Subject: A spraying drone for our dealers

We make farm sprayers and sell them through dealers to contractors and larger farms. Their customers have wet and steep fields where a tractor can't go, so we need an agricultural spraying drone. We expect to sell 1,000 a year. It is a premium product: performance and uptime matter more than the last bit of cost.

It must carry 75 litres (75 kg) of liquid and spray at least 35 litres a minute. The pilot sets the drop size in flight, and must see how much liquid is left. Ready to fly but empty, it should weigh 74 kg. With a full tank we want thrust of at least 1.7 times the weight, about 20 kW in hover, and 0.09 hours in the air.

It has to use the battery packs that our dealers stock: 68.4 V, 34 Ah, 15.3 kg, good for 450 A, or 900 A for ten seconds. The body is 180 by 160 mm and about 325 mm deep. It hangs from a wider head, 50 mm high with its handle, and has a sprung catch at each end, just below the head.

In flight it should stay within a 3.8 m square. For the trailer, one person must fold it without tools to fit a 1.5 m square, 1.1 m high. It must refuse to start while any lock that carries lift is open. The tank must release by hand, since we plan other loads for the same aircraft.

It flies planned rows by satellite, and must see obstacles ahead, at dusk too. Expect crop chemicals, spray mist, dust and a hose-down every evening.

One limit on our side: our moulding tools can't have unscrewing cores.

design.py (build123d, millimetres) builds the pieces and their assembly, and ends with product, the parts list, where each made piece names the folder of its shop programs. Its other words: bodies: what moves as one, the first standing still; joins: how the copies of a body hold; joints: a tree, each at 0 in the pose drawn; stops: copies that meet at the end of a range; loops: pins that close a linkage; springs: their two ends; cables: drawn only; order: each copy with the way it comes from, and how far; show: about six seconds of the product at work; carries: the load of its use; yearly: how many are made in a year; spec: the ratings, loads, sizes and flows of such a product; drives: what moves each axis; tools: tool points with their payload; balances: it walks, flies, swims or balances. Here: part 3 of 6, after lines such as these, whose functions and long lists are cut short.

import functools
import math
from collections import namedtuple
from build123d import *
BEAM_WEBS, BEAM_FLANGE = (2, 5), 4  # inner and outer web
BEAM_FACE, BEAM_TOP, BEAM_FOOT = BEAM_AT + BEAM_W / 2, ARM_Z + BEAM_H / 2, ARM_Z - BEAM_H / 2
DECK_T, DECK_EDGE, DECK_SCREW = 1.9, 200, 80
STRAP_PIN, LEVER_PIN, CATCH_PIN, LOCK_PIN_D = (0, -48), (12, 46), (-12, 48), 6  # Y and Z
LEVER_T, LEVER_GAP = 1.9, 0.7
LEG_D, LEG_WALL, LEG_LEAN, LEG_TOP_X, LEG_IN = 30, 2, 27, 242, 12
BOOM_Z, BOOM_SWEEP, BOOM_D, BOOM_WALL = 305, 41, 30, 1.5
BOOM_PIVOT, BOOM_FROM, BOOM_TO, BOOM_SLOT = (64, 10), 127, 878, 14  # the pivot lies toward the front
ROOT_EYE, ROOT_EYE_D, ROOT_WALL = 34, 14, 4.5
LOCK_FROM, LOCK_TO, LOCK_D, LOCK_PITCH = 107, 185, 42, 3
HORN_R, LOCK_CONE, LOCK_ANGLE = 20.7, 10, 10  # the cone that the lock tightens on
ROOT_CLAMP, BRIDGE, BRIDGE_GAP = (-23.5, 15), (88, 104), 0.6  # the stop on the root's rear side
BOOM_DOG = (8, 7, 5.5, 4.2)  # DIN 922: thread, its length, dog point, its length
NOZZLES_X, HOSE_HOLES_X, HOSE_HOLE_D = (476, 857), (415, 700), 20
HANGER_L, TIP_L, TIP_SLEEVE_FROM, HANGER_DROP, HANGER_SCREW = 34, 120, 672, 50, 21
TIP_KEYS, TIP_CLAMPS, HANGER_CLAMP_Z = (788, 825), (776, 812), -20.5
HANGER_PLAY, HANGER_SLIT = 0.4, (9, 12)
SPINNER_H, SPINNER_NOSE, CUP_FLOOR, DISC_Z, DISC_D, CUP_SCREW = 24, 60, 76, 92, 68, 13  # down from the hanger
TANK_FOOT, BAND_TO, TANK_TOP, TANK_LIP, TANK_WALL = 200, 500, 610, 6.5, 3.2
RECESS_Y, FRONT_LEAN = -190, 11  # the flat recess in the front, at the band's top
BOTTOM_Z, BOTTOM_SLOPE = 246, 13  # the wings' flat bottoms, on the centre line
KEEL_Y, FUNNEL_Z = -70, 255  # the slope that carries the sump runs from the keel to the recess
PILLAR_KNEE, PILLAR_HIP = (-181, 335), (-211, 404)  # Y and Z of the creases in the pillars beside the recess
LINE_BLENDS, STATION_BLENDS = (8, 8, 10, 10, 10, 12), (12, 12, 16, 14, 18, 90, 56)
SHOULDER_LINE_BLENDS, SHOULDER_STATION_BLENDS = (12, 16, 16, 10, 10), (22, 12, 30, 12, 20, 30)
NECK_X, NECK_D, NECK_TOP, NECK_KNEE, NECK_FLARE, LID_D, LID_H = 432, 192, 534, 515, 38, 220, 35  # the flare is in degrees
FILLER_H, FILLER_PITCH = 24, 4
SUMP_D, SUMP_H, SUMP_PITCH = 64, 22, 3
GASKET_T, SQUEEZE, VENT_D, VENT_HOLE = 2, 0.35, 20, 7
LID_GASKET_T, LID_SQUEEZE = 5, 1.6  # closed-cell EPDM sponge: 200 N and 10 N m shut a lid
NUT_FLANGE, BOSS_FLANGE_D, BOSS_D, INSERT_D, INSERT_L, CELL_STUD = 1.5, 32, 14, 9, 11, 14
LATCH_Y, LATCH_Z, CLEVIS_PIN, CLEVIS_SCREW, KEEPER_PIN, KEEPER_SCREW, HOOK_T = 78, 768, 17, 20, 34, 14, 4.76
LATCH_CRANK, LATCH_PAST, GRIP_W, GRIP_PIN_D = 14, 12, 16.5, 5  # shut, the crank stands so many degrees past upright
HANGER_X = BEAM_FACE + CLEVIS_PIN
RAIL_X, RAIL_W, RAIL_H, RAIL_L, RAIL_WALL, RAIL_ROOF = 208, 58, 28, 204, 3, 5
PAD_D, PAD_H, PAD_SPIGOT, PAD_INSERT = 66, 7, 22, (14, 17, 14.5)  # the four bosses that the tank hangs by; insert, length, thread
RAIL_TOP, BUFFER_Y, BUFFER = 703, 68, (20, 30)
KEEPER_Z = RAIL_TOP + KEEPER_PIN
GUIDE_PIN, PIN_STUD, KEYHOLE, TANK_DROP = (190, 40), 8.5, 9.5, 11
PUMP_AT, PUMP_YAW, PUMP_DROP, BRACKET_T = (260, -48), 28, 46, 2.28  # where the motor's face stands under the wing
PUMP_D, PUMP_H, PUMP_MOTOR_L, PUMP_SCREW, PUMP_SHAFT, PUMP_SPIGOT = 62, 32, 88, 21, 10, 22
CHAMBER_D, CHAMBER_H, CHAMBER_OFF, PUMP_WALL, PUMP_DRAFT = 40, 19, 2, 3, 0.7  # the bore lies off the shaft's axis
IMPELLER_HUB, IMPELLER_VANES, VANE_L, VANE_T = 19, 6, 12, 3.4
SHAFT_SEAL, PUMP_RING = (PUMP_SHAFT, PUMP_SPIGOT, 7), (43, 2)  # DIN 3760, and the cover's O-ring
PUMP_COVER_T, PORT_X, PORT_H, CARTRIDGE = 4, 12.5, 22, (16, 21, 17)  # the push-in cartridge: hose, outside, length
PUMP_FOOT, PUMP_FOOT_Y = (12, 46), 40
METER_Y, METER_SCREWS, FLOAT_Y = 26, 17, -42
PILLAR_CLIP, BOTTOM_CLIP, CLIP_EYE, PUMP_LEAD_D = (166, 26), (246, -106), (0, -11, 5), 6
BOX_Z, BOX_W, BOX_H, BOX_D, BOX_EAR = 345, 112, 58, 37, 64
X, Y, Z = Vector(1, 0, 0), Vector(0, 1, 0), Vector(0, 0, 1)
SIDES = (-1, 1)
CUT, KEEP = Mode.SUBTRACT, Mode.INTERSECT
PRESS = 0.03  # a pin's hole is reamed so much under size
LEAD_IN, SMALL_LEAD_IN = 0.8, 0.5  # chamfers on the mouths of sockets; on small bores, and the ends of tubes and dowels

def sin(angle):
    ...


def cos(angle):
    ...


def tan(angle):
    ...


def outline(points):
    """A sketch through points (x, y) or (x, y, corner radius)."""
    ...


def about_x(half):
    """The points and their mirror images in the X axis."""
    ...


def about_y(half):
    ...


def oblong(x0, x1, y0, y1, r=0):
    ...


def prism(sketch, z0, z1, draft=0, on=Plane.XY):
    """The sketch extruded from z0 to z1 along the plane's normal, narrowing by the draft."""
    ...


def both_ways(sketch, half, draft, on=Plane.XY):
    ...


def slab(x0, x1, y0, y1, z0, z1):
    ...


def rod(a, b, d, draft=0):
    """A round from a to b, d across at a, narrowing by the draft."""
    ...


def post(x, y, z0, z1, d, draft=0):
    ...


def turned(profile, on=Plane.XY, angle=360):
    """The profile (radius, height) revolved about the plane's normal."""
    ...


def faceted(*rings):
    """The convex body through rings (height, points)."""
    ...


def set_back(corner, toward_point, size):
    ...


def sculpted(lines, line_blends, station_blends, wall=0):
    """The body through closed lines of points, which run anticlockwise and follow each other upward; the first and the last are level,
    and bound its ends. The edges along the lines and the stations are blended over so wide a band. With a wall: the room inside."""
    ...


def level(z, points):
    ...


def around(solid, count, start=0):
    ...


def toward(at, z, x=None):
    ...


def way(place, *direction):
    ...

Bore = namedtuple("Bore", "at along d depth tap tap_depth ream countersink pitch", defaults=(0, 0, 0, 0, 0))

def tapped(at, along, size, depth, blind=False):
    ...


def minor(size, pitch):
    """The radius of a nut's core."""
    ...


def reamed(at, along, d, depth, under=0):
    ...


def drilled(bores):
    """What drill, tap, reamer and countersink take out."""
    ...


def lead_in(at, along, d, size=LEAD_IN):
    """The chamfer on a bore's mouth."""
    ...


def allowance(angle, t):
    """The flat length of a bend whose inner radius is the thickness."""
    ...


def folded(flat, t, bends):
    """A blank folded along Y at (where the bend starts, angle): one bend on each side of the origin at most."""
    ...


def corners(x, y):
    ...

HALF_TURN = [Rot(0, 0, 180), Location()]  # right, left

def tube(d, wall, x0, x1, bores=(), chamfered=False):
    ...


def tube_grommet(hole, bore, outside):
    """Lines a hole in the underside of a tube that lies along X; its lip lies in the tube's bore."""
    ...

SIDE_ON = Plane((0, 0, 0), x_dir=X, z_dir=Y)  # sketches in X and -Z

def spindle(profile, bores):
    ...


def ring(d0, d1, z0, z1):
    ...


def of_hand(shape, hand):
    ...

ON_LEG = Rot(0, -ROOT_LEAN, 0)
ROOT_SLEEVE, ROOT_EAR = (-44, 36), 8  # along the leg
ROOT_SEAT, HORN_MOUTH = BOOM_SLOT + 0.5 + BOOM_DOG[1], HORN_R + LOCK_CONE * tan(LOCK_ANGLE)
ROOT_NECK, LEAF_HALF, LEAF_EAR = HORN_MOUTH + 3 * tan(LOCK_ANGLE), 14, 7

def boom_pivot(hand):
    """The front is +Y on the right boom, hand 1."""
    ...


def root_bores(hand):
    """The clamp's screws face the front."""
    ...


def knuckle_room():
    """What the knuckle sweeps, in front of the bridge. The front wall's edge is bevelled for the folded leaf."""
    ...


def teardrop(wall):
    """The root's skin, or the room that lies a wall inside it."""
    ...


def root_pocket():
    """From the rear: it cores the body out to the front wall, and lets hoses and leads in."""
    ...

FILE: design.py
def root_eye():
    r = ROOT_EYE_D / 2
    return turned([(0, 16), (r, 16), (r + 0.2, 21), (r + 4, 25), (0, 25)], Plane((ROOT_EYE, 0, 0), z_dir=Y))


def root_cores():
    """The two slides along the leg: the bore, the room beyond the sleeve's ends, and the slit."""
    low, high = ROOT_SLEEVE
    bore = [turned([(0, 0), (LEG_D / 2 - 0.55, 0), (LEG_D / 2 - 0.15, end), (18.5, end), (19, 1.25 * end), (0, 1.25 * end)]) for end in (low, high)]
    blade = [faceted((side * 50, [(x - 25, y) for x, y in corners(15, 1.5)]), (0, [(x - 25, y) for x, y in corners(15, 1)])) for side in SIDES]
    return [core.moved(ON_LEG) for core in bore + blade]


def boom_root_casting():
    """The right one: a teardrop that clamps the leg and carries the knuckle between two horns. Hoses and leads come in behind the leg; a
    bridge on that side lets the boom fold forward only, which lays them in an open bend round the pivot."""
    r, (low, high) = HORN_R, ROOT_SLEEVE
    with BuildPart() as part:
        add(teardrop(0))
        add(turned([(0, LOCK_FROM - 3), (ROOT_NECK - 0.1, LOCK_FROM - 3), (HORN_MOUTH, LOCK_FROM), (r, LOCK_FROM + LOCK_CONE), (r, LOCK_FROM + 14),
                    (r - 1, LOCK_FROM + 15), (0, LOCK_FROM + 15)], Plane.YZ))
        add([knuckle_room(), *root_pocket(), root_eye()], mode=CUT)
        add(turned([(0, low), (18.8, low), (20.5, low + 10), (20.5, high - 10), (18.8, high), (0, high)]).moved(ON_LEG))
        add([ear.moved(ON_LEG) for ear in both_ways(oblong(-30, -12, -23, 23, 5), ROOT_EAR, 2, SIDE_ON)])
        add(root_cores(), mode=CUT)
    return part.part


def boom_root(hand):
    with BuildPart() as part:
        add(of_hand(boom_root_casting(), hand))
        add([post(0, 0, -50, 50, LEG_D).moved(ON_LEG), *[post(*boom_pivot(hand), side * ROOT_SEAT, side * 35, 14) for side in SIDES]], mode=CUT)
        add(drilled(root_bores(hand)), mode=CUT)
    return part.part


def make_boom_root_right():
    return boom_root(1)


def make_boom_root_left():
    return boom_root(-1)


def make_boom_pivot():
    size, length, dog, reach = BOOM_DOG
    with BuildPart() as part:
        add(turned([(0, -length - reach), (dog / 2 - 0.4, -length - reach), (dog / 2, 0.4 - length - reach), (dog / 2, -length), (size / 2 - 0.8, -length),
                    (size / 2, 0.8 - length), (size / 2, 0), (5.5, 0), (5.5, 4, 1), (0, 4)]))
        add(slab(-6, 6, -0.8, 0.8, 2, 4), mode=CUT)
    return part.part


LOCK_TURNS = 7
KNUCKLE_KEY = LOCK_TO + LOCK_TURNS * LOCK_PITCH + 2.8  # this screw, a key that is only nipped up, stops the lock with its head
KNUCKLE_TO, KNUCKLE_BOSS, KNUCKLE_THREAD = 215, 19.2, (LOCK_FROM + 19, LOCK_TO - 20)
KNUCKLE_BORES = [Bore((*BOOM_PIVOT, 20), -Z, BOOM_DOG[2] + 0.1, 41), *[Bore((KNUCKLE_KEY, 0, side * KNUCKLE_BOSS), -Z * side, 3.2, 7) for side in SIDES]]


def knuckle_cores():
    return [rod((KNUCKLE_TO, 0, 0), (BOOM_FROM, 0, 0), BOOM_D + 0.1 + 2 * (KNUCKLE_TO - BOOM_FROM) * tan(0.5), 0.5),
            prism(oblong(-11.1, 11.1, -11.1, 11.1, 3), BOOM_FROM + 1, LOCK_FROM - 6, 0.8, Plane.YZ)]


def leaf_plan():
    (x, y), r, end = BOOM_PIVOT, LEAF_EAR, KNUCKLE_THREAD[0] + 1
    return outline([(x - r + 0.4, y + r, r - 1), (x - r, 0), (BRIDGE[0] - 6, -LEAF_HALF, 12), (end, -LEAF_HALF), (end, LEAF_HALF), (LOCK_FROM - 4, LEAF_HALF)])


def knuckle_channel():
    """Open to the rear, for the hoses and leads."""
    x, y = BOOM_PIVOT
    floor = outline([(x - 20, -30), (LOCK_FROM, -30), (LOCK_FROM, LEAF_HALF - 3.4), (x, y + LEAF_EAR - 3.4), (x - 20, y + LEAF_EAR - 3.4)])
    return prism(oblong(x - 19, LOCK_FROM - 2, -10.4, 10.4, 4), -20, 20, 0.6, SIDE_ON) & prism(floor, -20, 20)


def knuckle_casting():
    """Its leaf shuts the root's front. The left boom has it the other way up, so that it has a boss for the key above and below."""
    r, start = LOCK_D / 2, KNUCKLE_THREAD[0]
    with BuildPart() as part:
        add([half & prism(leaf_plan(), -20, 20) for half in both_ways(oblong(0, 200, -BOOM_SLOT + 0.15, BOOM_SLOT - 0.15), 18, 0.6, SIDE_ON)])
        add(turned([(0, 0), (30, 0), (r - 2.7, LOCK_FROM - 4), (r - 2.7, start + 2), (0, start + 2)], Plane.YZ), mode=KEEP)
        add(turned([(0, start), (r - 2, start), (r, start + 2), (r, KNUCKLE_THREAD[1]), (r - 2.2, KNUCKLE_THREAD[1] + 2), (18.5, KNUCKLE_TO),
                    (0, KNUCKLE_TO)], Plane.YZ))
        add([post(KNUCKLE_KEY, 0, side * 17, side * KNUCKLE_BOSS, 7) for side in SIDES])
        add([knuckle_channel(), *knuckle_cores()], mode=CUT)
    return part.part


def make_boom_knuckle():
    with BuildPart() as part:
        add(knuckle_casting())
        add(drilled(KNUCKLE_BORES), mode=CUT)
    return part.part


LOCK_L = LOCK_TO - LOCK_FROM
LOCK_PROFILE = [(24, 0), (24.5, 0.5), (24.5, LOCK_L - 16), (23, LOCK_L - 12), (23, LOCK_L - 0.8), (22.2, LOCK_L)]
LOCK_SEAT = (LOCK_D / 2 + 0.15, KNUCKLE_THREAD[0] - LOCK_FROM)  # for the horns
LOCK_MOUTH = [(HORN_MOUTH, 0), (LOCK_SEAT[0], (HORN_MOUTH - LOCK_SEAT[0]) / tan(LOCK_ANGLE))]


def make_boom_lock():
    """Screwed inward on the knuckle, it tightens on the cone of the root's horns."""
    with BuildPart() as part:
        add(turned([*LOCK_MOUTH[::-1], *LOCK_PROFILE, (LOCK_D / 2, LOCK_L), (LOCK_D / 2, LOCK_SEAT[1] + 0.15), LOCK_SEAT]))
    return part.part


BOOM_BORES = ([Bore((x, 0, -BOOM_D / 2), Z, HOSE_HOLE_D, 8) for x in HOSE_HOLES_X] + [tapped((KNUCKLE_KEY, 0, BOOM_D / 2), -Z, 3, 3)]
              + [Bore((x, BOOM_D / 2, 0), -Y, 3.2, 4) for x in (NOZZLES_X[0], *TIP_KEYS)])


def make_boom_tube():
    return tube(BOOM_D, BOOM_WALL, BOOM_FROM, BOOM_TO, BOOM_BORES)


FERRULE, FERRULE_SPAN = (34, 1.9), (TIP_SLEEVE_FROM, BOOM_TO - TIP_L - 0.5)
TIP_SLEEVE_BORES = [Bore((HOSE_HOLES_X[1], 0, -17), Z, HOSE_HOLE_D, 9)]


def make_boom_ferrule():
    """Backs the tube at the outer hose's hole."""
    return tube(*FERRULE, *FERRULE_SPAN, TIP_SLEEVE_BORES)


def make_boom_grommet():
    """Squeezed into its hole."""
    return tube_grommet(HOSE_HOLE_D + 0.4, BOOM_D - 2 * BOOM_WALL, FERRULE[0] + 1)


HANGER_R, HANGER_EAR, HANGER_WEB = 17.7, (16.5, -26), 2.5


def hanger_window(grow=0):
    return oblong(-6.5 - grow, 6.5 + grow, 4 - HANGER_DROP - grow, HANGER_EAR[1] + 0.5 + grow, 2 + grow)


def hanger_section(web=0):
    """A slit clamp: it slides over the tube with play, and screws across the slit draw it tight. As extruded, a web shuts the slit."""
    (stem, ear), (out, low) = HANGER_SLIT, HANGER_EAR
    with BuildSketch() as section:
        Circle(HANGER_R)
        add([oblong(0, HANGER_R + 0.1, -3.5, 3.5), oblong(stem, out, low - web, -5)])
        add(outline(about_y([(stem, -12), (stem, 4 - HANGER_DROP, 2), (25, 4 - HANGER_DROP, 1), (25, -HANGER_DROP, 1)])))
        add([hanger_window(), oblong(stem, ear, low, 0)], mode=CUT)
        Circle((BOOM_D + HANGER_PLAY) / 2, mode=CUT)
    return section.sketch


def hanger_bores(nozzle, keys, clamps):
    """The keys clock the hanger; their ends stop within the tube's wall."""
    return ([Bore((nozzle, side * HANGER_SCREW, 4 - HANGER_DROP), -Z, 3.4, 5) for side in SIDES]
            + [tapped((x, HANGER_R + 0.1, 0), -Y, 3, 4) for x in keys]
            + [b for x in clamps for b in (Bore((x, HANGER_EAR[0], HANGER_CLAMP_Z), -Y, 4.5, 5.5),
                                               tapped((x, HANGER_SLIT[0], HANGER_CLAMP_Z), -Y, 4, 11, blind=True))])


HANGER_SPAN, TIP_SPAN = (NOZZLES_X[0] - HANGER_L / 2, NOZZLES_X[0] + HANGER_L / 2), (BOOM_TO - TIP_L, BOOM_TO)
HANGER_BORES, TIP_BORES = hanger_bores(NOZZLES_X[0], NOZZLES_X[:1], NOZZLES_X[:1]), hanger_bores(NOZZLES_X[1], TIP_KEYS, TIP_CLAMPS)


def hanger(span, bores):
    with BuildPart() as part:
        add(prism(hanger_section(), *span, on=Plane.YZ))
        add(drilled(bores), mode=CUT)
    return part.part


def make_nozzle_hanger():
    return hanger(HANGER_SPAN, HANGER_BORES)


def make_hanger_grommet():
    x0, x1 = HANGER_SPAN
    with BuildPart() as part:
        add([prism(hanger_window(grow), a, b, on=Plane.YZ) for grow, a, b in ((0.5, x0 - 1.5, x0), (0, x0, x1), (0.5, x1, x1 + 1.5))])
        add(prism(hanger_window(-1.5), x0 - 2, x1 + 2, on=Plane.YZ), mode=CUT)
    return part.part


def make_tip_hanger():
    return hanger(TIP_SPAN, TIP_BORES)


def make_boom_plug():
    with BuildPart() as part:
        add(turned([(0, -10), (BOOM_D / 2 - BOOM_WALL - 0.5, -10), (BOOM_D / 2 - BOOM_WALL + 0.3, -8), (BOOM_D / 2 - BOOM_WALL + 0.3, 0), (16.5, 0),
                    (16.5, 3, 2), (0, 3)]))
    return part.part


SPINNER_D, SPINNER_SHAFT = 36, 6


def make_atomizer_motor():
    with BuildPart() as part:
        add(turned([(0, 0), (25, 0, 2), (25, -SPINNER_H, 1), (SPINNER_D / 2, -SPINNER_H), (SPINNER_D / 2, -SPINNER_NOSE),
                    (SPINNER_SHAFT / 2 + 0.05, -SPINNER_NOSE), (SPINNER_SHAFT / 2 + 0.05, -20), (0, -20)]))
        add([post(0, side * HANGER_SCREW, 0, -8, 3) for side in SIDES]
            + [post(0, side * CUP_SCREW, -SPINNER_NOSE, 8 - SPINNER_NOSE, 3) for side in SIDES], mode=CUT)
    return part.part


DISC_HUB = 8


def shaft_flat(d, z0, z1, cut=0.6):
    return slab(d / 2 - cut, d, -d, d, z0, z1)


def make_atomizer_shaft():
    with BuildPart() as part:
        add(post(0, 0, -20.1, -DISC_Z, SPINNER_SHAFT))
        add([shaft_flat(SPINNER_SHAFT, -DISC_Z, DISC_HUB - DISC_Z), post(0, 0, -DISC_Z, 10 - DISC_Z, 3)], mode=CUT)
    return part.part


CUP_INLET_Z, CUP_INLET_D, CUP_INLET_X = 8 - CUP_FLOOR, 9, 24
CUP_RIM, CUP_GASKET = -SPINNER_H - GASKET_T + SQUEEZE, (SPINNER_D + 0.1, SPINNER_D + 8.5)


def make_cup_gasket():
    return ring(*CUP_GASKET, -GASKET_T, 0)


def cup_room():
    """The cup's inside, with a flat at the inlet for the elbow's barb."""
    return post(0, 0, -SPINNER_H, -CUP_FLOOR, SPINNER_D + 1.5,
                1).cut(prism(oblong(CUP_INLET_X - 7.2, 30, -12, 12), -CUP_FLOOR, -SPINNER_NOSE - 1, 0.6))


def make_atomizer_cup():
    """Sleeve round the motor; its floor leads the liquid down the shaft into the disc."""
    with BuildPart() as part:
        add(post(0, 0, CUP_RIM, -CUP_FLOOR - 2.4, SPINNER_D + 6.8, 1))
        add([post(0, 0, -CUP_FLOOR, -CUP_FLOOR - 7, 19, 3), rod((17, 0, CUP_INLET_Z), (CUP_INLET_X, 0, CUP_INLET_Z), CUP_INLET_D + 5.4, 2)])
        add(cup_room(), mode=CUT)
        add([post(0, side * CUP_SCREW, -CUP_FLOOR, -SPINNER_NOSE, 7.6, 1) for side in SIDES])
        add([post(0, 0, -CUP_FLOOR, -CUP_FLOOR - 8, 14.6, 2), rod((CUP_INLET_X, 0, CUP_INLET_Z), (16, 0, CUP_INLET_Z), CUP_INLET_D)], mode=CUT)
        add([post(0, side * CUP_SCREW, -SPINNER_NOSE, -CUP_FLOOR - 3, 3.6, 0.6) for side in SIDES], mode=CUT)
    return part.part


def make_atomizer_disc():
    r = DISC_D / 2
    with BuildPart() as part:
        add(turned([(0, -2), (9, -2), (15, 1), (r, 1), (r - 0.2, 5), (r - 1.4, 5), (r - 4, 3), (14.4, 3), (8.4, 0), (5.3, 0), (5, DISC_HUB - 0.5),
                    (0, DISC_HUB - 0.5)]))
        add(around(prism(oblong(15, r - 2, -0.6, 0.6), 2.5, 5, 2), 18))
        add([post(0, 0, 0, DISC_HUB, SPINNER_SHAFT + 0.05).cut(shaft_flat(SPINNER_SHAFT + 0.05, -1, 10)), post(0, 0, -2, 0, 3.3)], mode=CUT)
    return part.part


ELBOW_RING, ELBOW_GAP = (CUP_INLET_D, 1.5), 1.2
ELBOW_SLIT, ELBOW_SLIT_TO = 1.2, -0.5  # two slits part the stem into four fingers

def make_nozzle_elbow():
    """Its fingers' barbs snap behind the cup's wall, and keep the O-ring squeezed in its flange's groove."""
    with BuildPart() as part:
        add([rod((-7.5, 0, 0), (0, 0, 0), CUP_INLET_D), rod((-7.2, 0, 0), (-9.5, 0, 0), CUP_INLET_D + 1, 22), rod((0, 0, 0), (3, 0, 0), 15),
             rod((3, 0, 0), (17.5, 0, 0), 12), post(10, 0, 0, 16, 12.6)])
        add([rod((-9.5, 0, 0), (12.5, 0, 0), 6.5), post(10, 0, 0, 16, 6), post(10, 0, 6, 16, 9),
             ring(CUP_INLET_D, 12.8, 0, ELBOW_GAP).moved(Plane.YZ.location)], mode=CUT)
        add([slab(-10, ELBOW_SLIT_TO, -6, 6, -ELBOW_SLIT / 2, ELBOW_SLIT / 2).rotate(Axis.X, turn) for turn in (0, 90)], mode=CUT)
    return part.part


# ---------------------------------------------------------------- tank
def in_recess(x, z):
    return x, RECESS_Y + (BAND_TO - z) * tan(FRONT_LEAN), z


def on_bottom(x, y):
    return x, y, BOTTOM_Z + x * tan(BOTTOM_SLOPE)


# The front left quarter. Each line runs over seven stations: the recess's edge, the pillar's two edges, the leg's groove, and the wing's
# root, flank and tip. The rear is the front's mirror image
KEEL = [(40, KEEL_Y), (48, -67), (53, -60), (55, -52), (56, -44), (56, -36), (56, -26)]
BAND = [(110, RECESS_Y), (136, -220), (233, -220), (262, -196), (292, -251), (475, -169), (551, -62)]
HULL_LINES = [
    level(TANK_FOOT, [(0.86 * x, 0.89 * y) for x, y in KEEL]), level(TANK_FOOT, KEEL),
    [in_recess(66, FUNNEL_Z), (86, -140, 259), (110, -128, 270), (122, -114, 274), on_bottom(128, -100), on_bottom(131, -80), on_bottom(132, -50)],
    [in_recess(78, 292), (98, -153, 292), (168, -146, 302), (200, -140, 303), on_bottom(236, -142), on_bottom(410, -104), on_bottom(468, -46)],
    [in_recess(90, 334), (113, *PILLAR_KNEE), (202, *PILLAR_KNEE), (232, -164, 348), (262, -204, 371), (432, -140, 364), (494, -56, 365)],
    [in_recess(104, 402), (131, *PILLAR_HIP), (228, *PILLAR_HIP), (262, -192, 422), (294, -250, 428), (474, -168, 432), (550, -62, 434)],
    level(BAND_TO, BAND),
    level(BAND_TO, [(114, -178), (140, -208), (230, -208), (265, -182), (297, -237), (468, -159), (541, -58)])]
# A shoulder's front half, from its foot inside the hull. The lowest lines run on outward as the wing's raised deck.
SHOULDER_LINES = [
    level(BAND_TO - 12, [(76, -128), (139, -210), (226, -210), (261, -188), (297, -229), (470, -138)]),
    [(118, -126, 503), (150, -197, 513), (224, -194, 518), (264, -172, 520), (302, -214, 520), (456, -130, 508)],
    [(130, -124, 515), (155, -194, 524), (220, -188, 528), (262, -166, 526), (291, -168, 522), (324, -94, 511)],
    [(140, -122, 528), (160, -191, 535), (216, -182, 538), (259, -160, 532), (280, -128, 527), (296, -80, 527)],
    [(160, -118, 572), (169, -185, 572), (212, -175, 574), (254, -152, 575), (269, -116, 575), (276, -76, 575)],
    level(TANK_TOP, [(174, -112), (180, -158), (212, -154), (246, -142), (262, -112), (268, -74)]),
    level(TANK_TOP, [(184, -110), (188, -148), (211, -144), (239, -134), (253, -110), (258, -73)])]
TANK_PARTING = BAND_TO - 10


@functools.cache
def tank_body(wall):
    """The tank's skin, or the room that lies a wall inside it."""
    r, foot, knee = NECK_D / 2 - wall, BAND_TO - wall - 3, NECK_KNEE - wall * tan(NECK_FLARE / 2)
    hull = sculpted([about_y(about_x(line)) for line in HULL_LINES], LINE_BLENDS, 2 * (STATION_BLENDS + STATION_BLENDS[::-1]), wall)
    shoulder = sculpted([about_x(line) for line in SHOULDER_LINES], SHOULDER_LINE_BLENDS, SHOULDER_STATION_BLENDS + SHOULDER_STATION_BLENDS[::-1], wall)
    neck = turned([(0, foot), (r + (knee - foot) * tan(NECK_FLARE), foot), (r, knee, 8 + wall), (r, NECK_TOP - wall, TANK_LIP - wall), (0, NECK_TOP - wall)])
    upper = shoulder.fuse(neck.moved(Pos(NECK_X, 0)))
    with BuildPart() as part:
        add([hull, upper, upper.rotate(Axis.Z, 180)])
    return part.part.solid()


def under_wing(side, x, y, yaw=0):
    """Z points out of a wing's bottom, and X up its slope, turned to the rear by the yaw."""
    uphill, (x, y, z) = Vector(side * cos(BOTTOM_SLOPE), 0, sin(BOTTOM_SLOPE)), on_bottom(x, y)
    return toward((side * x, y, z), (side * sin(BOTTOM_SLOPE), 0, -cos(BOTTOM_SLOPE)), uphill * cos(yaw) + Y * sin(yaw))


def on_pillar(side):
    """Z points out of the pillar, and Y up it."""
    (x, up), knee = PILLAR_CLIP, Vector(0, *PILLAR_KNEE)
    uphill = (Vector(0, *PILLAR_HIP) - knee).normalized()
    return toward(knee + X * side * x + uphill * up, X.cross(uphill), X)


PUMP_SEATS = [under_wing(side, *PUMP_AT, PUMP_YAW) for side in SIDES]
PUMPS = [seat * toward((0, 0, PUMP_DROP), -X, -Z) for seat in PUMP_SEATS]  # Z along the shaft, X toward the tank
PUMP_NUTS = [seat * Pos(BRACKET_T + x, side * PUMP_FOOT_Y) for seat in PUMP_SEATS for x in PUMP_FOOT for side in SIDES]
ON_FRONT = toward(in_recess(0, BOX_Z), (0, -cos(FRONT_LEAN), -sin(FRONT_LEAN)), X)
SPRAY_BOX = ON_FRONT * Pos(0, 0, NUT_FLANGE)
BOX_NUTS = [ON_FRONT * Pos(side * BOX_EAR, 0) for side in SIDES]
METER_NUTS = [toward((0, METER_Y + side * METER_SCREWS, TANK_FOOT), -Z) for side in SIDES]
SUMP_RISE = Vector(in_recess(0, FUNNEL_Z)) - Vector(0, KEEL_Y, TANK_FOOT)
DRAIN = toward(Vector(0, KEEL_Y, TANK_FOOT) + SUMP_RISE / 2, X.cross(SUMP_RISE), X)  # Z points out of the tank
CLIP_NUTS = [place for side in SIDES for place in (on_pillar(side), under_wing(side, *BOTTOM_CLIP) * Rot(0, 0, 90 + 90 * side))]
HANGER_NUTS = [Pos(x, y, TANK_TOP) * HALF_TURN[x > 0] for x, y in corners(HANGER_X, LATCH_Y)]


def on_wing_tip(z, share):
    """On the right wing's band, so far round its front corner."""
    flank, tip = [Vector(-x, y, z) for x, y in BAND[-2:]]
    corner = Edge.make_bezier(set_back(tip, flank, STATION_BLENDS[-1]), tip, set_back(tip, tip - Y * 2 * tip.Y, STATION_BLENDS[-1]))
    return toward(corner @ share, Z.cross(corner % share))


TANK_PLUG = on_wing_tip(BAND_TO - 24, 0.35)
INSERTS, PLUG_HOLE, FLOAT_D = PUMP_NUTS + BOX_NUTS + METER_NUTS + CLIP_NUTS, 7, 16
MOUTH_D, DRAIN_D = NECK_D - 24, SUMP_D - 5
TANK_BORES = [Bore(p.position, way(p, 0, 0, -1), d, 6)
              for places, d in (([DRAIN], DRAIN_D), ([TANK_PLUG], PLUG_HOLE), (HANGER_NUTS, PAD_SPIGOT), (INSERTS, BOSS_D),
                                ([toward((0, FLOAT_Y, TANK_FOOT), -Z)], FLOAT_D)) for p in places]


def make_tank():
    with BuildPart() as part:
        add(tank_body(0))
        add(tank_body(TANK_WALL), mode=CUT)
        add([*[post(side * NECK_X, 0, NECK_TOP - 6, NECK_TOP + 1, MOUTH_D) for side in SIDES], *drilled(TANK_BORES)], mode=CUT)
    return part.part


def make_tank_boss():
    """Spin-welded by shank and flange on a flat of the tank, it is one with the wall: no screw and no crimp meets the liquid."""
    r, bore = BOSS_D / 2, INSERT_D / 2
    return spindle([(0, -INSERT_L - 2), (r - 0.4, -INSERT_L - 2, 2), (r, -TANK_WALL), (r, 0), (BOSS_FLANGE_D / 2, 0), (BOSS_FLANGE_D / 2, NUT_FLANGE),
                    (bore, NUT_FLANGE), (bore, -INSERT_L), (0, -INSERT_L)], [])


def make_tank_insert():
    # Its knurl and undercut are left off
    r = INSERT_D / 2
    return spindle([(0, -INSERT_L), (r, -INSERT_L), (r, NUT_FLANGE), (2.5, NUT_FLANGE), (2.5, 1 - INSERT_L), (0, 1 - INSERT_L)], [])


def make_cable_clip():
    _, y, z = CLIP_EYE
    with BuildPart() as part:
        add([slab(-5, 5, y, 6, 0, 2), rod((-5, y, z), (5, y, z), 2 * z - 0.4)])
        add([post(0, 0, 0, 2, 5.3), rod((-5, y, z), (5, y, z), PUMP_LEAD_D)], mode=CUT)
    return part.part


def make_tank_plug():
    """A barbed bung in the hole that vents the mould."""
    r = PLUG_HOLE / 2
    return spindle([(0, -8), (r - 0.5, -8), (r + 0.7, -TANK_WALL - 0.3), (r + 0.4, -TANK_WALL - 0.3), (r + 0.4, 0), (5.5, 0), (5, 2, 1), (0, 2)], [])


def make_hanger_insert():
    # Its knurl is left off
    r, foot = PAD_INSERT[0] / 2, PAD_H - PAD_INSERT[1]
    return spindle([(0, foot), (r - 1, foot), (r, foot + 1), (r, foot + 4), (r - 1.5, foot + 4), (r - 1.5, foot + 9), (r, foot + 9), (r, PAD_H), (4, PAD_H),
                    (4, PAD_H - PAD_INSERT[2]), (0, PAD_H - PAD_INSERT[2])], [])


def hanger_boss_outside():
    r, foot = PAD_SPIGOT / 2, PAD_H - PAD_INSERT[1] - 3.5
    return [turned([(0, foot), (r - 0.4, foot, 2), (r, 0), (PAD_D / 2, 0), (PAD_D / 2 - 0.03, 2), (r + 2, PAD_H - 1), (r, PAD_H), (0, PAD_H)]),
            *around(prism(oblong(r, r + 12, -1.5, 1.5, 1), 1, PAD_H - 0.5, 2), 4)]


def make_hanger_boss():
    """Moulded on its insert, and spin-welded on from outside by its four ribs. The flange spans the shoulder from wall to wall: with a
    full tank the wall bears 4 MPa, and 7 at the flange's edge."""
    with BuildPart() as part:
        add(hanger_boss_outside())
        add([make_hanger_insert(), post(0, 0, PAD_H, PAD_H - PAD_INSERT[2], 8)], mode=CUT)
    return part.part


FILLER_BORE, SUMP_BORE, SUMP_FLANGE, SUMP_RELIEF = NECK_D - 10, SUMP_D - 10, (SUMP_D / 2 + 2.5, 3), 4.5
LID_CORE, CAP_CORE = minor(NECK_D, FILLER_PITCH), minor(SUMP_D, SUMP_PITCH)


def filler_profile(crest):
    """Z = 0 lies on the tank, and the spigot stands in its mouth."""
    spigot, bore = MOUTH_D / 2 - 0.1, FILLER_BORE / 2
    return [(spigot - 2.8, -12), (spigot - 0.2, -12), (spigot, 0), *crest, (bore, FILLER_H), (bore - 0.2, 3), (spigot - 2.6, 3)]


FILLER_CREST = [(NECK_D / 2, 0), (NECK_D / 2, FILLER_H - 7.5), (NECK_D / 2 - 2.5, FILLER_H - 7.5), (NECK_D / 2 - 2.5, FILLER_H)]


def make_filler_neck():
    """Spin-welded into the tank; a plain pilot leads the lid on to its thread."""
    with BuildPart() as part:
        add(turned(filler_profile(FILLER_CREST)))
    return part.part


def sump_profile(crest):
    """Z = 0 lies on the tank, and the spigot stands in its drain."""
    spigot, bore, (r, t) = DRAIN_D / 2 - 0.1, SUMP_BORE / 2, SUMP_FLANGE
    return [(bore - 0.3, -TANK_WALL), (spigot - 0.1, -TANK_WALL), (spigot, 0), (r, 0), (r, t), *crest, (bore, SUMP_H)]


SUMP_CREST = [(SUMP_D / 2 - 2, SUMP_FLANGE[1]), (SUMP_D / 2 - 2, SUMP_FLANGE[1] + SUMP_RELIEF), (SUMP_D / 2, SUMP_FLANGE[1] + SUMP_RELIEF),
              (SUMP_D / 2, SUMP_H - 5.5), (SUMP_D / 2 - 2, SUMP_H - 5.5), (SUMP_D / 2 - 2, SUMP_H)]


def make_sump_neck():
    """Spin-welded into the tank; a plain pilot leads the cap on to its thread."""
    with BuildPart() as part:
        add(turned(sump_profile(SUMP_CREST)))
    return part.part


LID_T, LID_THREAD, LID_CROWN, VENT_H, VENT_WALL = 3, 24, 5, 15, 2.4


def tank_lid_casting():
    """Z = 0 is the face that presses the gasket."""
    # Its thread is chased after moulding, in place of an unscrewing core
    r, neck = LID_D / 2, NECK_D / 2
    with BuildPart() as part:
        add(turned([(VENT_D / 2, LID_CROWN), (45, LID_CROWN), (MOUTH_D / 2 - 4, 0), (LID_CORE, 0), (LID_CORE + 0.2, -LID_THREAD),
                    (neck + 3.1, -LID_THREAD), (neck + 3.35, 0), (r - 5.6, 0, 3), (r - 4.6, 7 - LID_H), (r - 1.8, 7 - LID_H), (r - 2.6, LID_T, 5),
                    (MOUTH_D / 2 - 4, LID_T), (45, LID_CROWN + LID_T), (VENT_D / 2, LID_CROWN + LID_T)]))
        add(around(post(r - 2.4, 0, 7 - LID_H, -3, 4.2, 1.2), 36))
        add(around(prism(oblong(neck + 2, r - 3.6, -1, 1), 1, 4 - LID_THREAD, 0.6), 12, 5))
    return part.part


def make_tank_lid():
    with BuildPart() as part:
        add(tank_lid_casting())
        add(post(0, 0, -LID_THREAD, -1.5 * FILLER_PITCH, NECK_D), mode=CUT)
    return part.part


LID_GASKET, SUMP_GASKET = (MOUTH_D - 4, 188), (SUMP_BORE - 4, SUMP_D - 3.5)


def make_lid_gasket():
    return ring(*LID_GASKET, -LID_GASKET_T, 0)


def make_sump_gasket():
    return ring(*SUMP_GASKET, 0, GASKET_T)


def vent_cores():
    return [prism(oblong(x0, x1, -4.6, 4.6, 3), 0, VENT_H - VENT_WALL, 3) for x0, x1 in ((-37.6, -10.5), (-6.5, 6.5), (10.5, 37.6))]


def make_lid_vent():
    """A winged plug, welded into the lid, that carries the air valve."""
    with BuildPart() as part:
        add(turned([(1, 0), (VENT_D / 2 - 1.6, 0), (VENT_D / 2 - 1.4, -7), (VENT_D / 2 - 0.6, -7), (VENT_D / 2 + 0.04, -LID_T),
                    (VENT_D / 2 + 0.04, 0), (30, 0), (29.8, 2.4), (1, 2.4)]))
        add(prism(oblong(-40, 40, -7, 7, 6), 0, VENT_H, 3))
        add([*vent_cores(), post(0, 0, VENT_H - 3, VENT_H + 1, VENT_HOLE)], mode=CUT)
    return part.part


def make_vent_valve():
    """A duckbill: it lets air in as the pumps draw, and no liquid out."""
    r = VENT_HOLE / 2
    return spindle([(r - 0.8, 1), (r + 1.5, 1), (r + 1.5, 0), (r + 0.2, 0), (r + 0.2, -VENT_WALL), (r + 0.5, -VENT_WALL), (r, -8), (1, -14), (0, -14),
                    (0, -13.4), (0.6, -13.4), (r - 0.8, -8)], [])


SUMP_THREAD, TEE_D, TEE_DROP, TEE_RING, TEE_LEAD_IN, STRAINER_Z = 16, 26, 40, (22, 2), 2, 2.6
RETURN_PORT = ((0, 0, -TEE_DROP), (0, 26, 13 - TEE_DROP))


def sump_cap_casting():
    r = SUMP_D / 2
    with BuildPart() as part:
        add(turned([(TEE_D / 2, 0), (CAP_CORE, 0), (CAP_CORE + 0.18, SUMP_THREAD), (r + 3.2, SUMP_THREAD), (r + 3, -3, 3), (TEE_D / 2 + 3.2, -3),
                    (TEE_D / 2 + 3, -7), (TEE_D / 2 + TEE_LEAD_IN * tan(18), -7), (TEE_D / 2, TEE_LEAD_IN - 7)]))
        add(around(post(r + 2.9, 0, SUMP_THREAD, 1, 4, 1.5), 16))
        add(around(prism(oblong(TEE_D / 2 + 2, r - 3, -1, 1), -2.5, -6, 2), 8))
    return part.part


def make_sump_cap():
    with BuildPart() as part:
        add(sump_cap_casting())
        add(post(0, 0, 1.5 * SUMP_PITCH, SUMP_THREAD, SUMP_D), mode=CUT)
    return part.part


def make_sump_tee():
    """It swivels in the cap on an O-ring; one barb holds it there, the other holds the strainer."""
    r, groove, top = TEE_D / 2 - 0.1, TEE_D / 2 - 0.8 * TEE_RING[1], STRAINER_Z + 2.1
    with BuildPart() as part:
        add(turned([(0, -TEE_DROP - 11), (r - 1, -TEE_DROP - 11, 5), (r - 1, -16), (r + 3, -14), (r + 3, -7.1), (r, -7.1), (r, -4.9),
                    (groove, -4.9), (groove, -2.1), (r, -2.1), (r, 0.1), (r + 0.6, 0.1), (r + 0.4, STRAINER_Z),
                    (r - 0.6, STRAINER_Z), (r - 0.6, top), (r - 0.1, top), (r - 0.8, top + 2), (0, top + 2)]))
        add([rod((-36, 0, -TEE_DROP), (36, 0, -TEE_DROP), 20), rod(*RETURN_PORT, 15.6)])
        add([post(0, 0, top + 2, -TEE_DROP - 8, 18), rod((-36, 0, -TEE_DROP), (36, 0, -TEE_DROP), 16), rod(*RETURN_PORT, 12)], mode=CUT)
    return part.part


def make_strainer():
    with BuildPart() as part:
        add(turned([(TEE_D / 2 - 0.65, 0), (22, 0), (19.5, 42), (0, 42), (0, 41), (18.5, 41), (20.6, 2), (TEE_D / 2 - 0.65, 2)]))
        add(around(slab(15, 25, -2, 2, 6, 37), 12), mode=CUT)
    return part.part


def make_level_switch():
    with BuildPart() as part:
        add(turned([(0, 8), (12, 8, 2), (12, 0), (FLOAT_D / 2, 0), (FLOAT_D / 2, -TANK_WALL - 0.1), (FLOAT_D / 2 + 0.4, -TANK_WALL - 0.1),
                    (FLOAT_D / 2 - 1, -9), (3, -9), (3, -16), (7.5, -16), (7.5, -38), (0, -38)]))
    return part.part


METER_BODY, METER_HALF, VALVE_Y, VALVE_FOOT = (64, 124), 34, -38, -52  # from the middle between its screws
METER_PORTS = [(56, 76, -19, 16), (52, 97, -9, 9), (52, 97, -24, 9), (54, 114, -17, 12), (22, VALVE_Y, VALVE_FOOT, 12)]  # on each side, and the hose's size
VALVE_OUTLET, METER_LEAD = (0, VALVE_Y - 24, -22), (20, METER_BODY[0] - 8, -14)


def make_flow_meter():
    """The meter's two channels lie behind its foot. Each has a bypass to the return valve, which hangs in front."""
    front, rear = METER_BODY
    with BuildPart() as part:
        add([prism(oblong(-13, 13, VALVE_Y - 13, front + 4, 12), 0, -4), prism(oblong(-METER_HALF, METER_HALF, front, rear, 10), 0, -33, 2)])
        add([slab(side * 10, side * 13, VALVE_Y, front + 2, -4, -16) for side in SIDES])
        add([prism(oblong(-26, 26, front + 7, rear - 7, 6), -32, -38, 20), prism(oblong(-26, 26, front + 30, rear - 3, 6), 0, 8, 10)])
        add([slab(x - 1, x + 1, front + 12, rear - 12, -37, -40) for x in range(-18, 19, 9)])
        add(turned([(0, -4), (15, -4), (15, -30, 2), (11.5, -30), (11.5, -43, 1.5), (8, -43), (8, VALVE_FOOT), (0, VALVE_FOOT)]).moved(Pos(0, VALVE_Y)))
        add([rod((-x, y, z), (x, y, z), d + 3) for x, y, z, d in METER_PORTS])
        add([rod((side * (x - 7), y, z), (side * (x - 2), y, z), d + 5) for x, y, z, d in METER_PORTS for side in SIDES])
        add([rod((0, VALVE_Y, VALVE_OUTLET[2]), VALVE_OUTLET, 15), rod(METER_LEAD, Vector(METER_LEAD) + Y * 12, 8)])
        add([rod((side * x, y, z), (side * (x - 12), y, z), d) for x, y, z, d in METER_PORTS for side in SIDES], mode=CUT)
        add([rod(VALVE_OUTLET, Vector(VALVE_OUTLET) + Y * 12, 12), *[post(0, side * METER_SCREWS, 0, -4, 5.5) for side in SIDES]], mode=CUT)
    return part.part


def rail_section():
    """A box with a rib for the threads of guide pins and buffers."""
    with BuildSketch() as section:
        RectangleRounded(RAIL_W, RAIL_H, 3)
        x, z, roof, rib = RAIL_W / 2 - RAIL_WALL, RAIL_H / 2 - RAIL_WALL, RAIL_H / 2 - RAIL_ROOF, GUIDE_PIN[0] - RAIL_X + 7
        add(outline([(-x, -z, 1.5), (x, -z, 1.5), (x, roof, 1.5), (rib + 4, roof, 2), (rib, RAIL_H / 2 - PIN_STUD, 2),
                     (-x, RAIL_H / 2 - PIN_STUD, 1.5)]), mode=CUT)
    return section.sketch


RAIL_BORES = [b for side in SIDES for b in (
    Bore((side * LATCH_Y, HANGER_X - RAIL_X, RAIL_H / 2), -Z, 14, RAIL_ROOF + 1), Bore((side * LATCH_Y, HANGER_X - RAIL_X, -RAIL_H / 2), Z, 8.5, 5),
    *[tapped((side * y, GUIDE_PIN[0] - RAIL_X, RAIL_H / 2), -Z, 6, PIN_STUD + 2) for y in (GUIDE_PIN[1], BUFFER_Y)],
    *[tapped((side * LATCH_Y + s * KEEPER_SCREW, HANGER_X - RAIL_X, RAIL_H / 2), -Z, 5, RAIL_ROOF + 2) for s in SIDES])]


def make_hanger_rail():
    with BuildPart() as part:
        add(prism(rail_section(), -RAIL_L / 2, RAIL_L / 2, on=Plane.YZ))
        add(drilled(RAIL_BORES), mode=CUT)
    return part.part


PIN_COLLAR, PIN_PILOT = BEAM_FOOT - DECK_T - RAIL_TOP - 0.6, BEAM_FOOT + BEAM_FLANGE - RAIL_TOP  # the collar leaves the latches room to pass centre
PIN_SEAT = PIN_PILOT + TANK_DROP
GUIDE_PIN_PROFILE = [(0, -PIN_STUD), (2.3, -PIN_STUD), (3, 0.7 - PIN_STUD), (3, -1.6), (2.2, -1.6), (2.2, 0), (8, 0), (8, PIN_COLLAR),
                     (4.9, PIN_COLLAR), (4.9, PIN_PILOT + 1), (3, PIN_PILOT + 2.9),
                     (3, PIN_SEAT - 2), (6.25, PIN_SEAT + 1.25), (6.25, PIN_SEAT + 3), (4.75, PIN_SEAT + 4.5), (0, PIN_SEAT + 4.5)]
GUIDE_PIN_BORES = [Bore((0, 8, PIN_COLLAR / 2), -Y, 4, 17)]


def make_guide_pin():
    """The unlatched tank hangs by this head in the beam's keyhole; drawn up, it is located by the pilot."""
    return spindle(GUIDE_PIN_PROFILE, GUIDE_PIN_BORES)


def make_tank_buffer():
    """The shut latches draw it 2 mm into the deck, so that they pull on an empty tank too."""
    return spindle([(0, -PIN_STUD), (3, -PIN_STUD), (3, 0), (BUFFER[0] / 2, 0), (BUFFER[0] / 2, BUFFER[1], 2), (0, BUFFER[1])], [])


CELL_H, CELL_PLUG = RAIL_TOP - RAIL_H - TANK_TOP - PAD_H, (-26, 0, 46)


def make_load_cell():
    with BuildPart() as part:
        add([post(0, 0, -CELL_STUD, 0, 8), prism(outline([(8 * cos(a), 8 * sin(a)) for a in range(0, 360, 60)]), 0, 7), post(0, 0, 7, 14, 10),
             prism(oblong(-8, 8, -15, 15, 2), 14, CELL_H)])
        add(rod((-8, *CELL_PLUG[1:]), CELL_PLUG, 9))
        add([slab(-9, 9, -16, 6, 23, 26), slab(-9, 9, -6, 16, 36, 39), post(0, 0, CELL_H, CELL_H - 14, 8)], mode=CUT)
    return part.part


# The tank's latch is an over-centre draw latch. In its plane, X points away from the beam and Y up, from the grip's pivot.
CLEVIS_SPAN, KEEPER_SPAN, CLEVIS_CHEEK, CLEVIS_FOOT = (-11, 15), (-14, 8), 4.5, 4  # along the profile, from the pin
CLEVIS, KEEPER = (GRIP_W + 2 * LEVER_GAP, CLEVIS_PIN, CLEVIS_SCREW), (HOOK_T + 2.2, KEEPER_PIN, KEEPER_SCREW)  # gap, pin's height, screws


def clevis_section(gap, pin, screws):
    half = gap / 2 + CLEVIS_CHEEK
    return outline(about_y([(gap / 2, CLEVIS_FOOT, 0.5), (gap / 2, pin + 7, 0.5), (half, pin + 7, 1), (half, CLEVIS_FOOT, 1),
                            (screws + 6, CLEVIS_FOOT, 1), (screws + 6, 0)]))


def clevis_bores(gap, pin, screws):
    half = gap / 2 + CLEVIS_CHEEK
    return [reamed((-half, 0, pin), X, LOCK_PIN_D, 2 * half, PRESS), *[Bore((side * screws, 0, CLEVIS_FOOT), -Z, 5.5, 5) for side in SIDES]]


def clevis(sizes, span):
    with BuildPart() as part:
        add(prism(clevis_section(*sizes), -span[1], -span[0], on=Plane.XZ))
        add(drilled(clevis_bores(*sizes)), mode=CUT)
    return part.part


def make_latch_clevis():
    return clevis(CLEVIS, CLEVIS_SPAN)


def make_latch_keeper():
    return clevis(KEEPER, KEEPER_SPAN)


GRIP_PIN = Vector(-sin(LATCH_PAST), cos(LATCH_PAST)) * LATCH_CRANK
HOOK_LINE = Vector(0, KEEPER_Z - LATCH_Z) - GRIP_PIN
HOOK_L, HOOK_TILT = HOOK_LINE.length, math.degrees(math.atan2(HOOK_LINE.X, -HOOK_LINE.Y))
HOOK_SLOT, HOOK_LIP, HOOK_GATE = 18, 2.5, 7.6


def hook_flat():
    """From the grip's crank pin, round its pivot, to the keeper. The keeper's pin lies in the slot behind a lip, and is level with the
    gate only when the grip is open and the tank has sunk."""
    r = LOCK_PIN_D / 2
    with BuildSketch() as flat:
        add(outline([(-6.5, 6.5, 6), (7, 6.5, 6), (16, -6, 10), (16, -22, 30), (14, -HOOK_L - 2, 8), (4, -HOOK_L - 10, 8), (-8, -HOOK_L - 9, 6),
                     (-8, -LATCH_CRANK - 6, 1), (r + 2.8, -LATCH_CRANK - 4, 4), (r + 2.8, -7.5, 4), (-6.5, -6.5, 6)]))
        with Locations((0, (HOOK_SLOT + 0.2) / 2 - HOOK_L)):
            SlotCenterToCenter(HOOK_SLOT, 2 * r + 0.2, rotation=90, mode=CUT)
        add(oblong(-9, 0, HOOK_LIP - HOOK_L, HOOK_LIP + HOOK_GATE - HOOK_L), mode=CUT)
    return flat.sketch


HOOK_BORES = [reamed((0, 0, HOOK_T), -Z, GRIP_PIN_D, HOOK_T, 0.02)]


def make_latch_hook():
    with BuildPart() as part:
        extrude(hook_flat(), HOOK_T)
        add(drilled(HOOK_BORES), mode=CUT)
    return part.part


GRIP_BORES = [Bore(at + Z * GRIP_W / 2, -Z, d + 0.1, GRIP_W + 1) for at, d in ((Vector(), LOCK_PIN_D), (GRIP_PIN, GRIP_PIN_D))]
GRIP_ON, PADDLE_HALF, GRIP_TOP = Plane((0, 0, 0), x_dir=Y, z_dir=X), 16, 57


def grip_slot():
    """The hook's room, between the cheeks and under the paddle."""
    room = prism(outline([(-60, -20), (30, -20), (30, 39), (14.5, 40), (20.5, GRIP_TOP - 4.5), (-60, GRIP_TOP - 3)]), -5, 5)
    return room & prism(oblong(-30, 80, -HOOK_T / 2 - 0.3, HOOK_T / 2 + 0.3), 26, -60, -0.5, GRIP_ON)


def grip_casting():
    """Shut, its heel rests on the beam; open, its toe rests on the clevis. It has a belly, a waist and a ribbed paddle, and dished flanks."""
    side = outline([(-9, -12, 10), (5.4, -12, 9), (15, -5.5, 8), (25, 4, 9), (9.4, 25, 24), (26, GRIP_TOP - 3, 2), (23, GRIP_TOP, 3),
                    (5, GRIP_TOP - 1, 7), (-4, 33, 18), (-CLEVIS_PIN, 27, 3), (-CLEVIS_PIN, 19, 1), (-10, 12, 4)])
    face = outline(about_x([(-14, GRIP_W / 2 + 1), (-5, GRIP_W / 2 + 2, 10), (6, 14, 20), (27, 10.5, 30), (47, PADDLE_HALF, 12),
                            (GRIP_TOP + 0.5, PADDLE_HALF, 5)]))
    in_clevis = outline([(-20, -16), (31, -16), (17.5, 2, 10), (16, 11, 9), (11.5, 17.8, 3), (-20, 17.8)])
    dish = outline([(11, 21, 1.5), (10, 31, 14), (21.5, GRIP_TOP - 4, 1.5), (7, GRIP_TOP - 4, 4), (-2, 31, 14), (-12, 25.5, 1.2), (-12, 21, 1.2)])
    with BuildPart() as part:
        add(both_ways(side, PADDLE_HALF + 1, 1))
        add(prism(face, -20, 30, on=GRIP_ON), mode=KEEP)
        add([rod((x, y, 0), (x, y, s * 11), 3, 1) for x, y in ((19.6, 42.5), (21.6, 46.5), (23.7, 50.5)) for s in SIDES])
        add([prism(sketch, s * (PADDLE_HALF + 1), s * floor, 1) for sketch, floor in ((in_clevis, GRIP_W / 2), (dish, GRIP_W / 2 - 1.5)) for s in SIDES],
            mode=CUT)
        add(grip_slot(), mode=CUT)
    return part.part


def make_latch_grip():
    with BuildPart() as part:
        add(grip_casting())
        add(drilled(GRIP_BORES), mode=CUT)
    return part.part


# ---------------------------------------------------------------- pumps
PUMP_SCREWS, CHAMBER_Z = corners(PUMP_SCREW, PUMP_SCREW), PUMP_H - CHAMBER_H
PUMP_BENDS = [(PUMP_DROP - NUT_FLANGE - 2 * BRACKET_T, -90)]
PUMP_LEAD = (14, PUMP_D / 2 + 4, 12 - PUMP_MOTOR_L)  # the lead comes in on the side that faces the front
PORTS = [(side * PORT_X, 0) for side in SIDES]  # delivery, suction


def pump_bracket_flat():
    bend = PUMP_BENDS[0][0]
    foot = bend + allowance(90, BRACKET_T)
    with BuildSketch() as flat:
        add(outline(about_x([(-33, 33, 18), (bend - 20, 33, 12), (bend - 6, PUMP_FOOT_Y + 8, 6), (foot + PUMP_FOOT[1] + 8, PUMP_FOOT_Y + 8, 8)])))
        for points, d in (([(0, 0)], PUMP_SPIGOT + 0.3), (PUMP_SCREWS, 4.5),
                          ([(foot + x, side * PUMP_FOOT_Y) for x in PUMP_FOOT for side in SIDES], 6.4)):
            with Locations(points):
                Circle(d / 2, mode=CUT)
    return flat.sketch


def make_pump_bracket():
    with BuildPart() as part:
        add(folded(pump_bracket_flat(), BRACKET_T, PUMP_BENDS))
    return part.part


def pump_plan():
    """A round, with a lobe for each screw."""
    with BuildSketch() as plan:
        Circle(PUMP_D / 2)
        with Locations(PUMP_SCREWS):
            Circle(5.5)
        fillet(plan.vertices().filter_by(lambda v: abs(Vector(v).length - PUMP_D / 2) < 0.01), 3)
    return plan.sketch


def make_pump_motor():
    """Its driver lies in the keel under the can; a lead can enter on either side."""
    r, end, (x, y, z) = PUMP_D / 2, -PUMP_MOTOR_L, PUMP_LEAD
    with BuildPart() as part:
        add(turned([(PUMP_SHAFT / 2 + 0.05, 4), (PUMP_SPIGOT / 2, 4), (PUMP_SPIGOT / 2, 0), (r + 4, 0, 1), (r + 4, -12, 2), (r, -12), (r, end + 20),
                    (r + 1, end + 20), (r + 1, end + 6, 4), (r - 7, end, 4), (0, end), (0, -20), (PUMP_SHAFT / 2 + 0.05, -20)]))
        add(prism(oblong(-r - 10, -r + 8, -17, 17, 4), -2, -52))
        add([slab(rib - 1.5, rib + 1.5, -r - 1.5, r + 1.5, end + 24, -24) for rib in (-9, 9)] + [rod((x, -y, z), (x, y, z), 10)])
        add([post(0, 0, 4, -20, PUMP_SHAFT + 0.1), *[post(x, y, 0, -10, 4) for x, y in PUMP_SCREWS]], mode=CUT)
    return part.part


SHAFT_FLAT = 1


def make_pump_shaft():
    with BuildPart() as part:
        add(post(0, 0, -19.9 - BRACKET_T, PUMP_H - 1, PUMP_SHAFT))
        chamfer(part.edges().sort_by(Axis.Z)[-1], LEAD_IN)
        add(shaft_flat(PUMP_SHAFT, CHAMBER_Z - 0.5, PUMP_H, SHAFT_FLAT), mode=CUT)
    return part.part


def make_pump_housing():
    """The chamber stands inside a skirt. What passes the shaft seal drains through a notch in its foot, not into the motor."""
    r, wall, (bore, cord), draft = PUMP_D / 2, PUMP_WALL, PUMP_RING, PUMP_DRAFT
    with BuildPart() as part:
        add(prism(pump_plan(), PUMP_H, 0, draft))
        add(turned([(0, 0), (r - 2.7, 0), (r - 2.7 - (PUMP_H - 4) * tan(draft), PUMP_H - 4, 1.5), (0, PUMP_H - 4)]), mode=CUT)
        add([post(0, CHAMBER_OFF, PUMP_H, CHAMBER_Z - wall, CHAMBER_D + 2 * wall + 0.4, draft), post(0, 0, CHAMBER_Z, 0, PUMP_SPIGOT + 2 * wall, draft)])
        add([*[post(x, y, PUMP_H, 0, 10.6, draft) for x, y in PUMP_SCREWS], *around(prism(oblong(13, r - 4, -1.4, 1.4), PUMP_H - 1, 0, draft), 4, 45)])
        add([post(0, CHAMBER_OFF, PUMP_H, CHAMBER_Z, CHAMBER_D + 0.25, draft), post(0, 0, 0, CHAMBER_Z - wall, PUMP_SPIGOT + 0.15, draft),
             post(0, 0, 0, CHAMBER_Z, PUMP_SHAFT + 1.2, draft)], mode=CUT)
        add([lead_in((0, CHAMBER_OFF, PUMP_H), -Z, CHAMBER_D, SMALL_LEAD_IN), lead_in((0, 0, 0), Z, PUMP_SPIGOT)], mode=CUT)
        add(ring(bore - 0.2, bore + 2.7 * cord, PUMP_H - 0.75 * cord, PUMP_H).moved(Pos(0, CHAMBER_OFF)), mode=CUT)
        add([slab(-r - 1, 0, -2, 2, 0, 2), *[post(x, y, 0, PUMP_H, 5.1, draft) for x, y in PUMP_SCREWS]], mode=CUT)
    return part.part


def make_shaft_seal():
    shaft, outside, width = SHAFT_SEAL
    return spindle([(outside / 2 + 0.1, 0), (outside / 2 + 0.1, width), (outside / 2 - 1.5, width), (outside / 2 - 1.5, 1.5), (shaft / 2 + 2, 1.5),
                    (shaft / 2 + 1.5, width - 1), (shaft / 2 - 0.2, width - 1.5), (shaft / 2 + 0.8, 0)], [])


def make_pump_impeller():
    """Drawn as it lies in the chamber: the vanes trail, and the cells between them grow under the suction port. It moves 8 mL a turn, 20 litres
    a minute at 2600 rpm, and shuts the line when it stands."""
    root_r = IMPELLER_HUB / 2 - 1
    with BuildPart() as part:
        with BuildSketch():
            Circle(IMPELLER_HUB / 2)
            for angle in range(0, 360, 360 // IMPELLER_VANES):
                tip = Vector(0, CHAMBER_OFF) + Vector(cos(angle), sin(angle)) * (CHAMBER_D - VANE_T) / 2
                lag = math.degrees(math.acos((root_r ** 2 + tip.length ** 2 - VANE_L ** 2) / (2 * root_r * tip.length)))
                root = tip.normalized().rotate(Axis.Z, lag) * root_r
                SlotArc(Edge.make_tangent_arc(root, root.rotate(Axis.Z, -lag / 2), tip), VANE_T)
        extrude(amount=CHAMBER_H)
        add(post(0, 0, 0, CHAMBER_H, PUMP_SHAFT + 0.05).cut(shaft_flat(PUMP_SHAFT + 0.05, -1, 30, SHAFT_FLAT)), mode=CUT)
    return part.part


def port_cores():
    """The sockets of the two cartridges, and the windows from them into the chamber."""
    return ([post(x, y, PORT_H, PUMP_COVER_T, CARTRIDGE[1] + 0.05, PUMP_DRAFT) for x, y in PORTS]
            + [prism(oblong(-4.5, 4.5, -7, 8, 3), PUMP_COVER_T, 0, 1).moved(Pos(*at)) for at in PORTS])
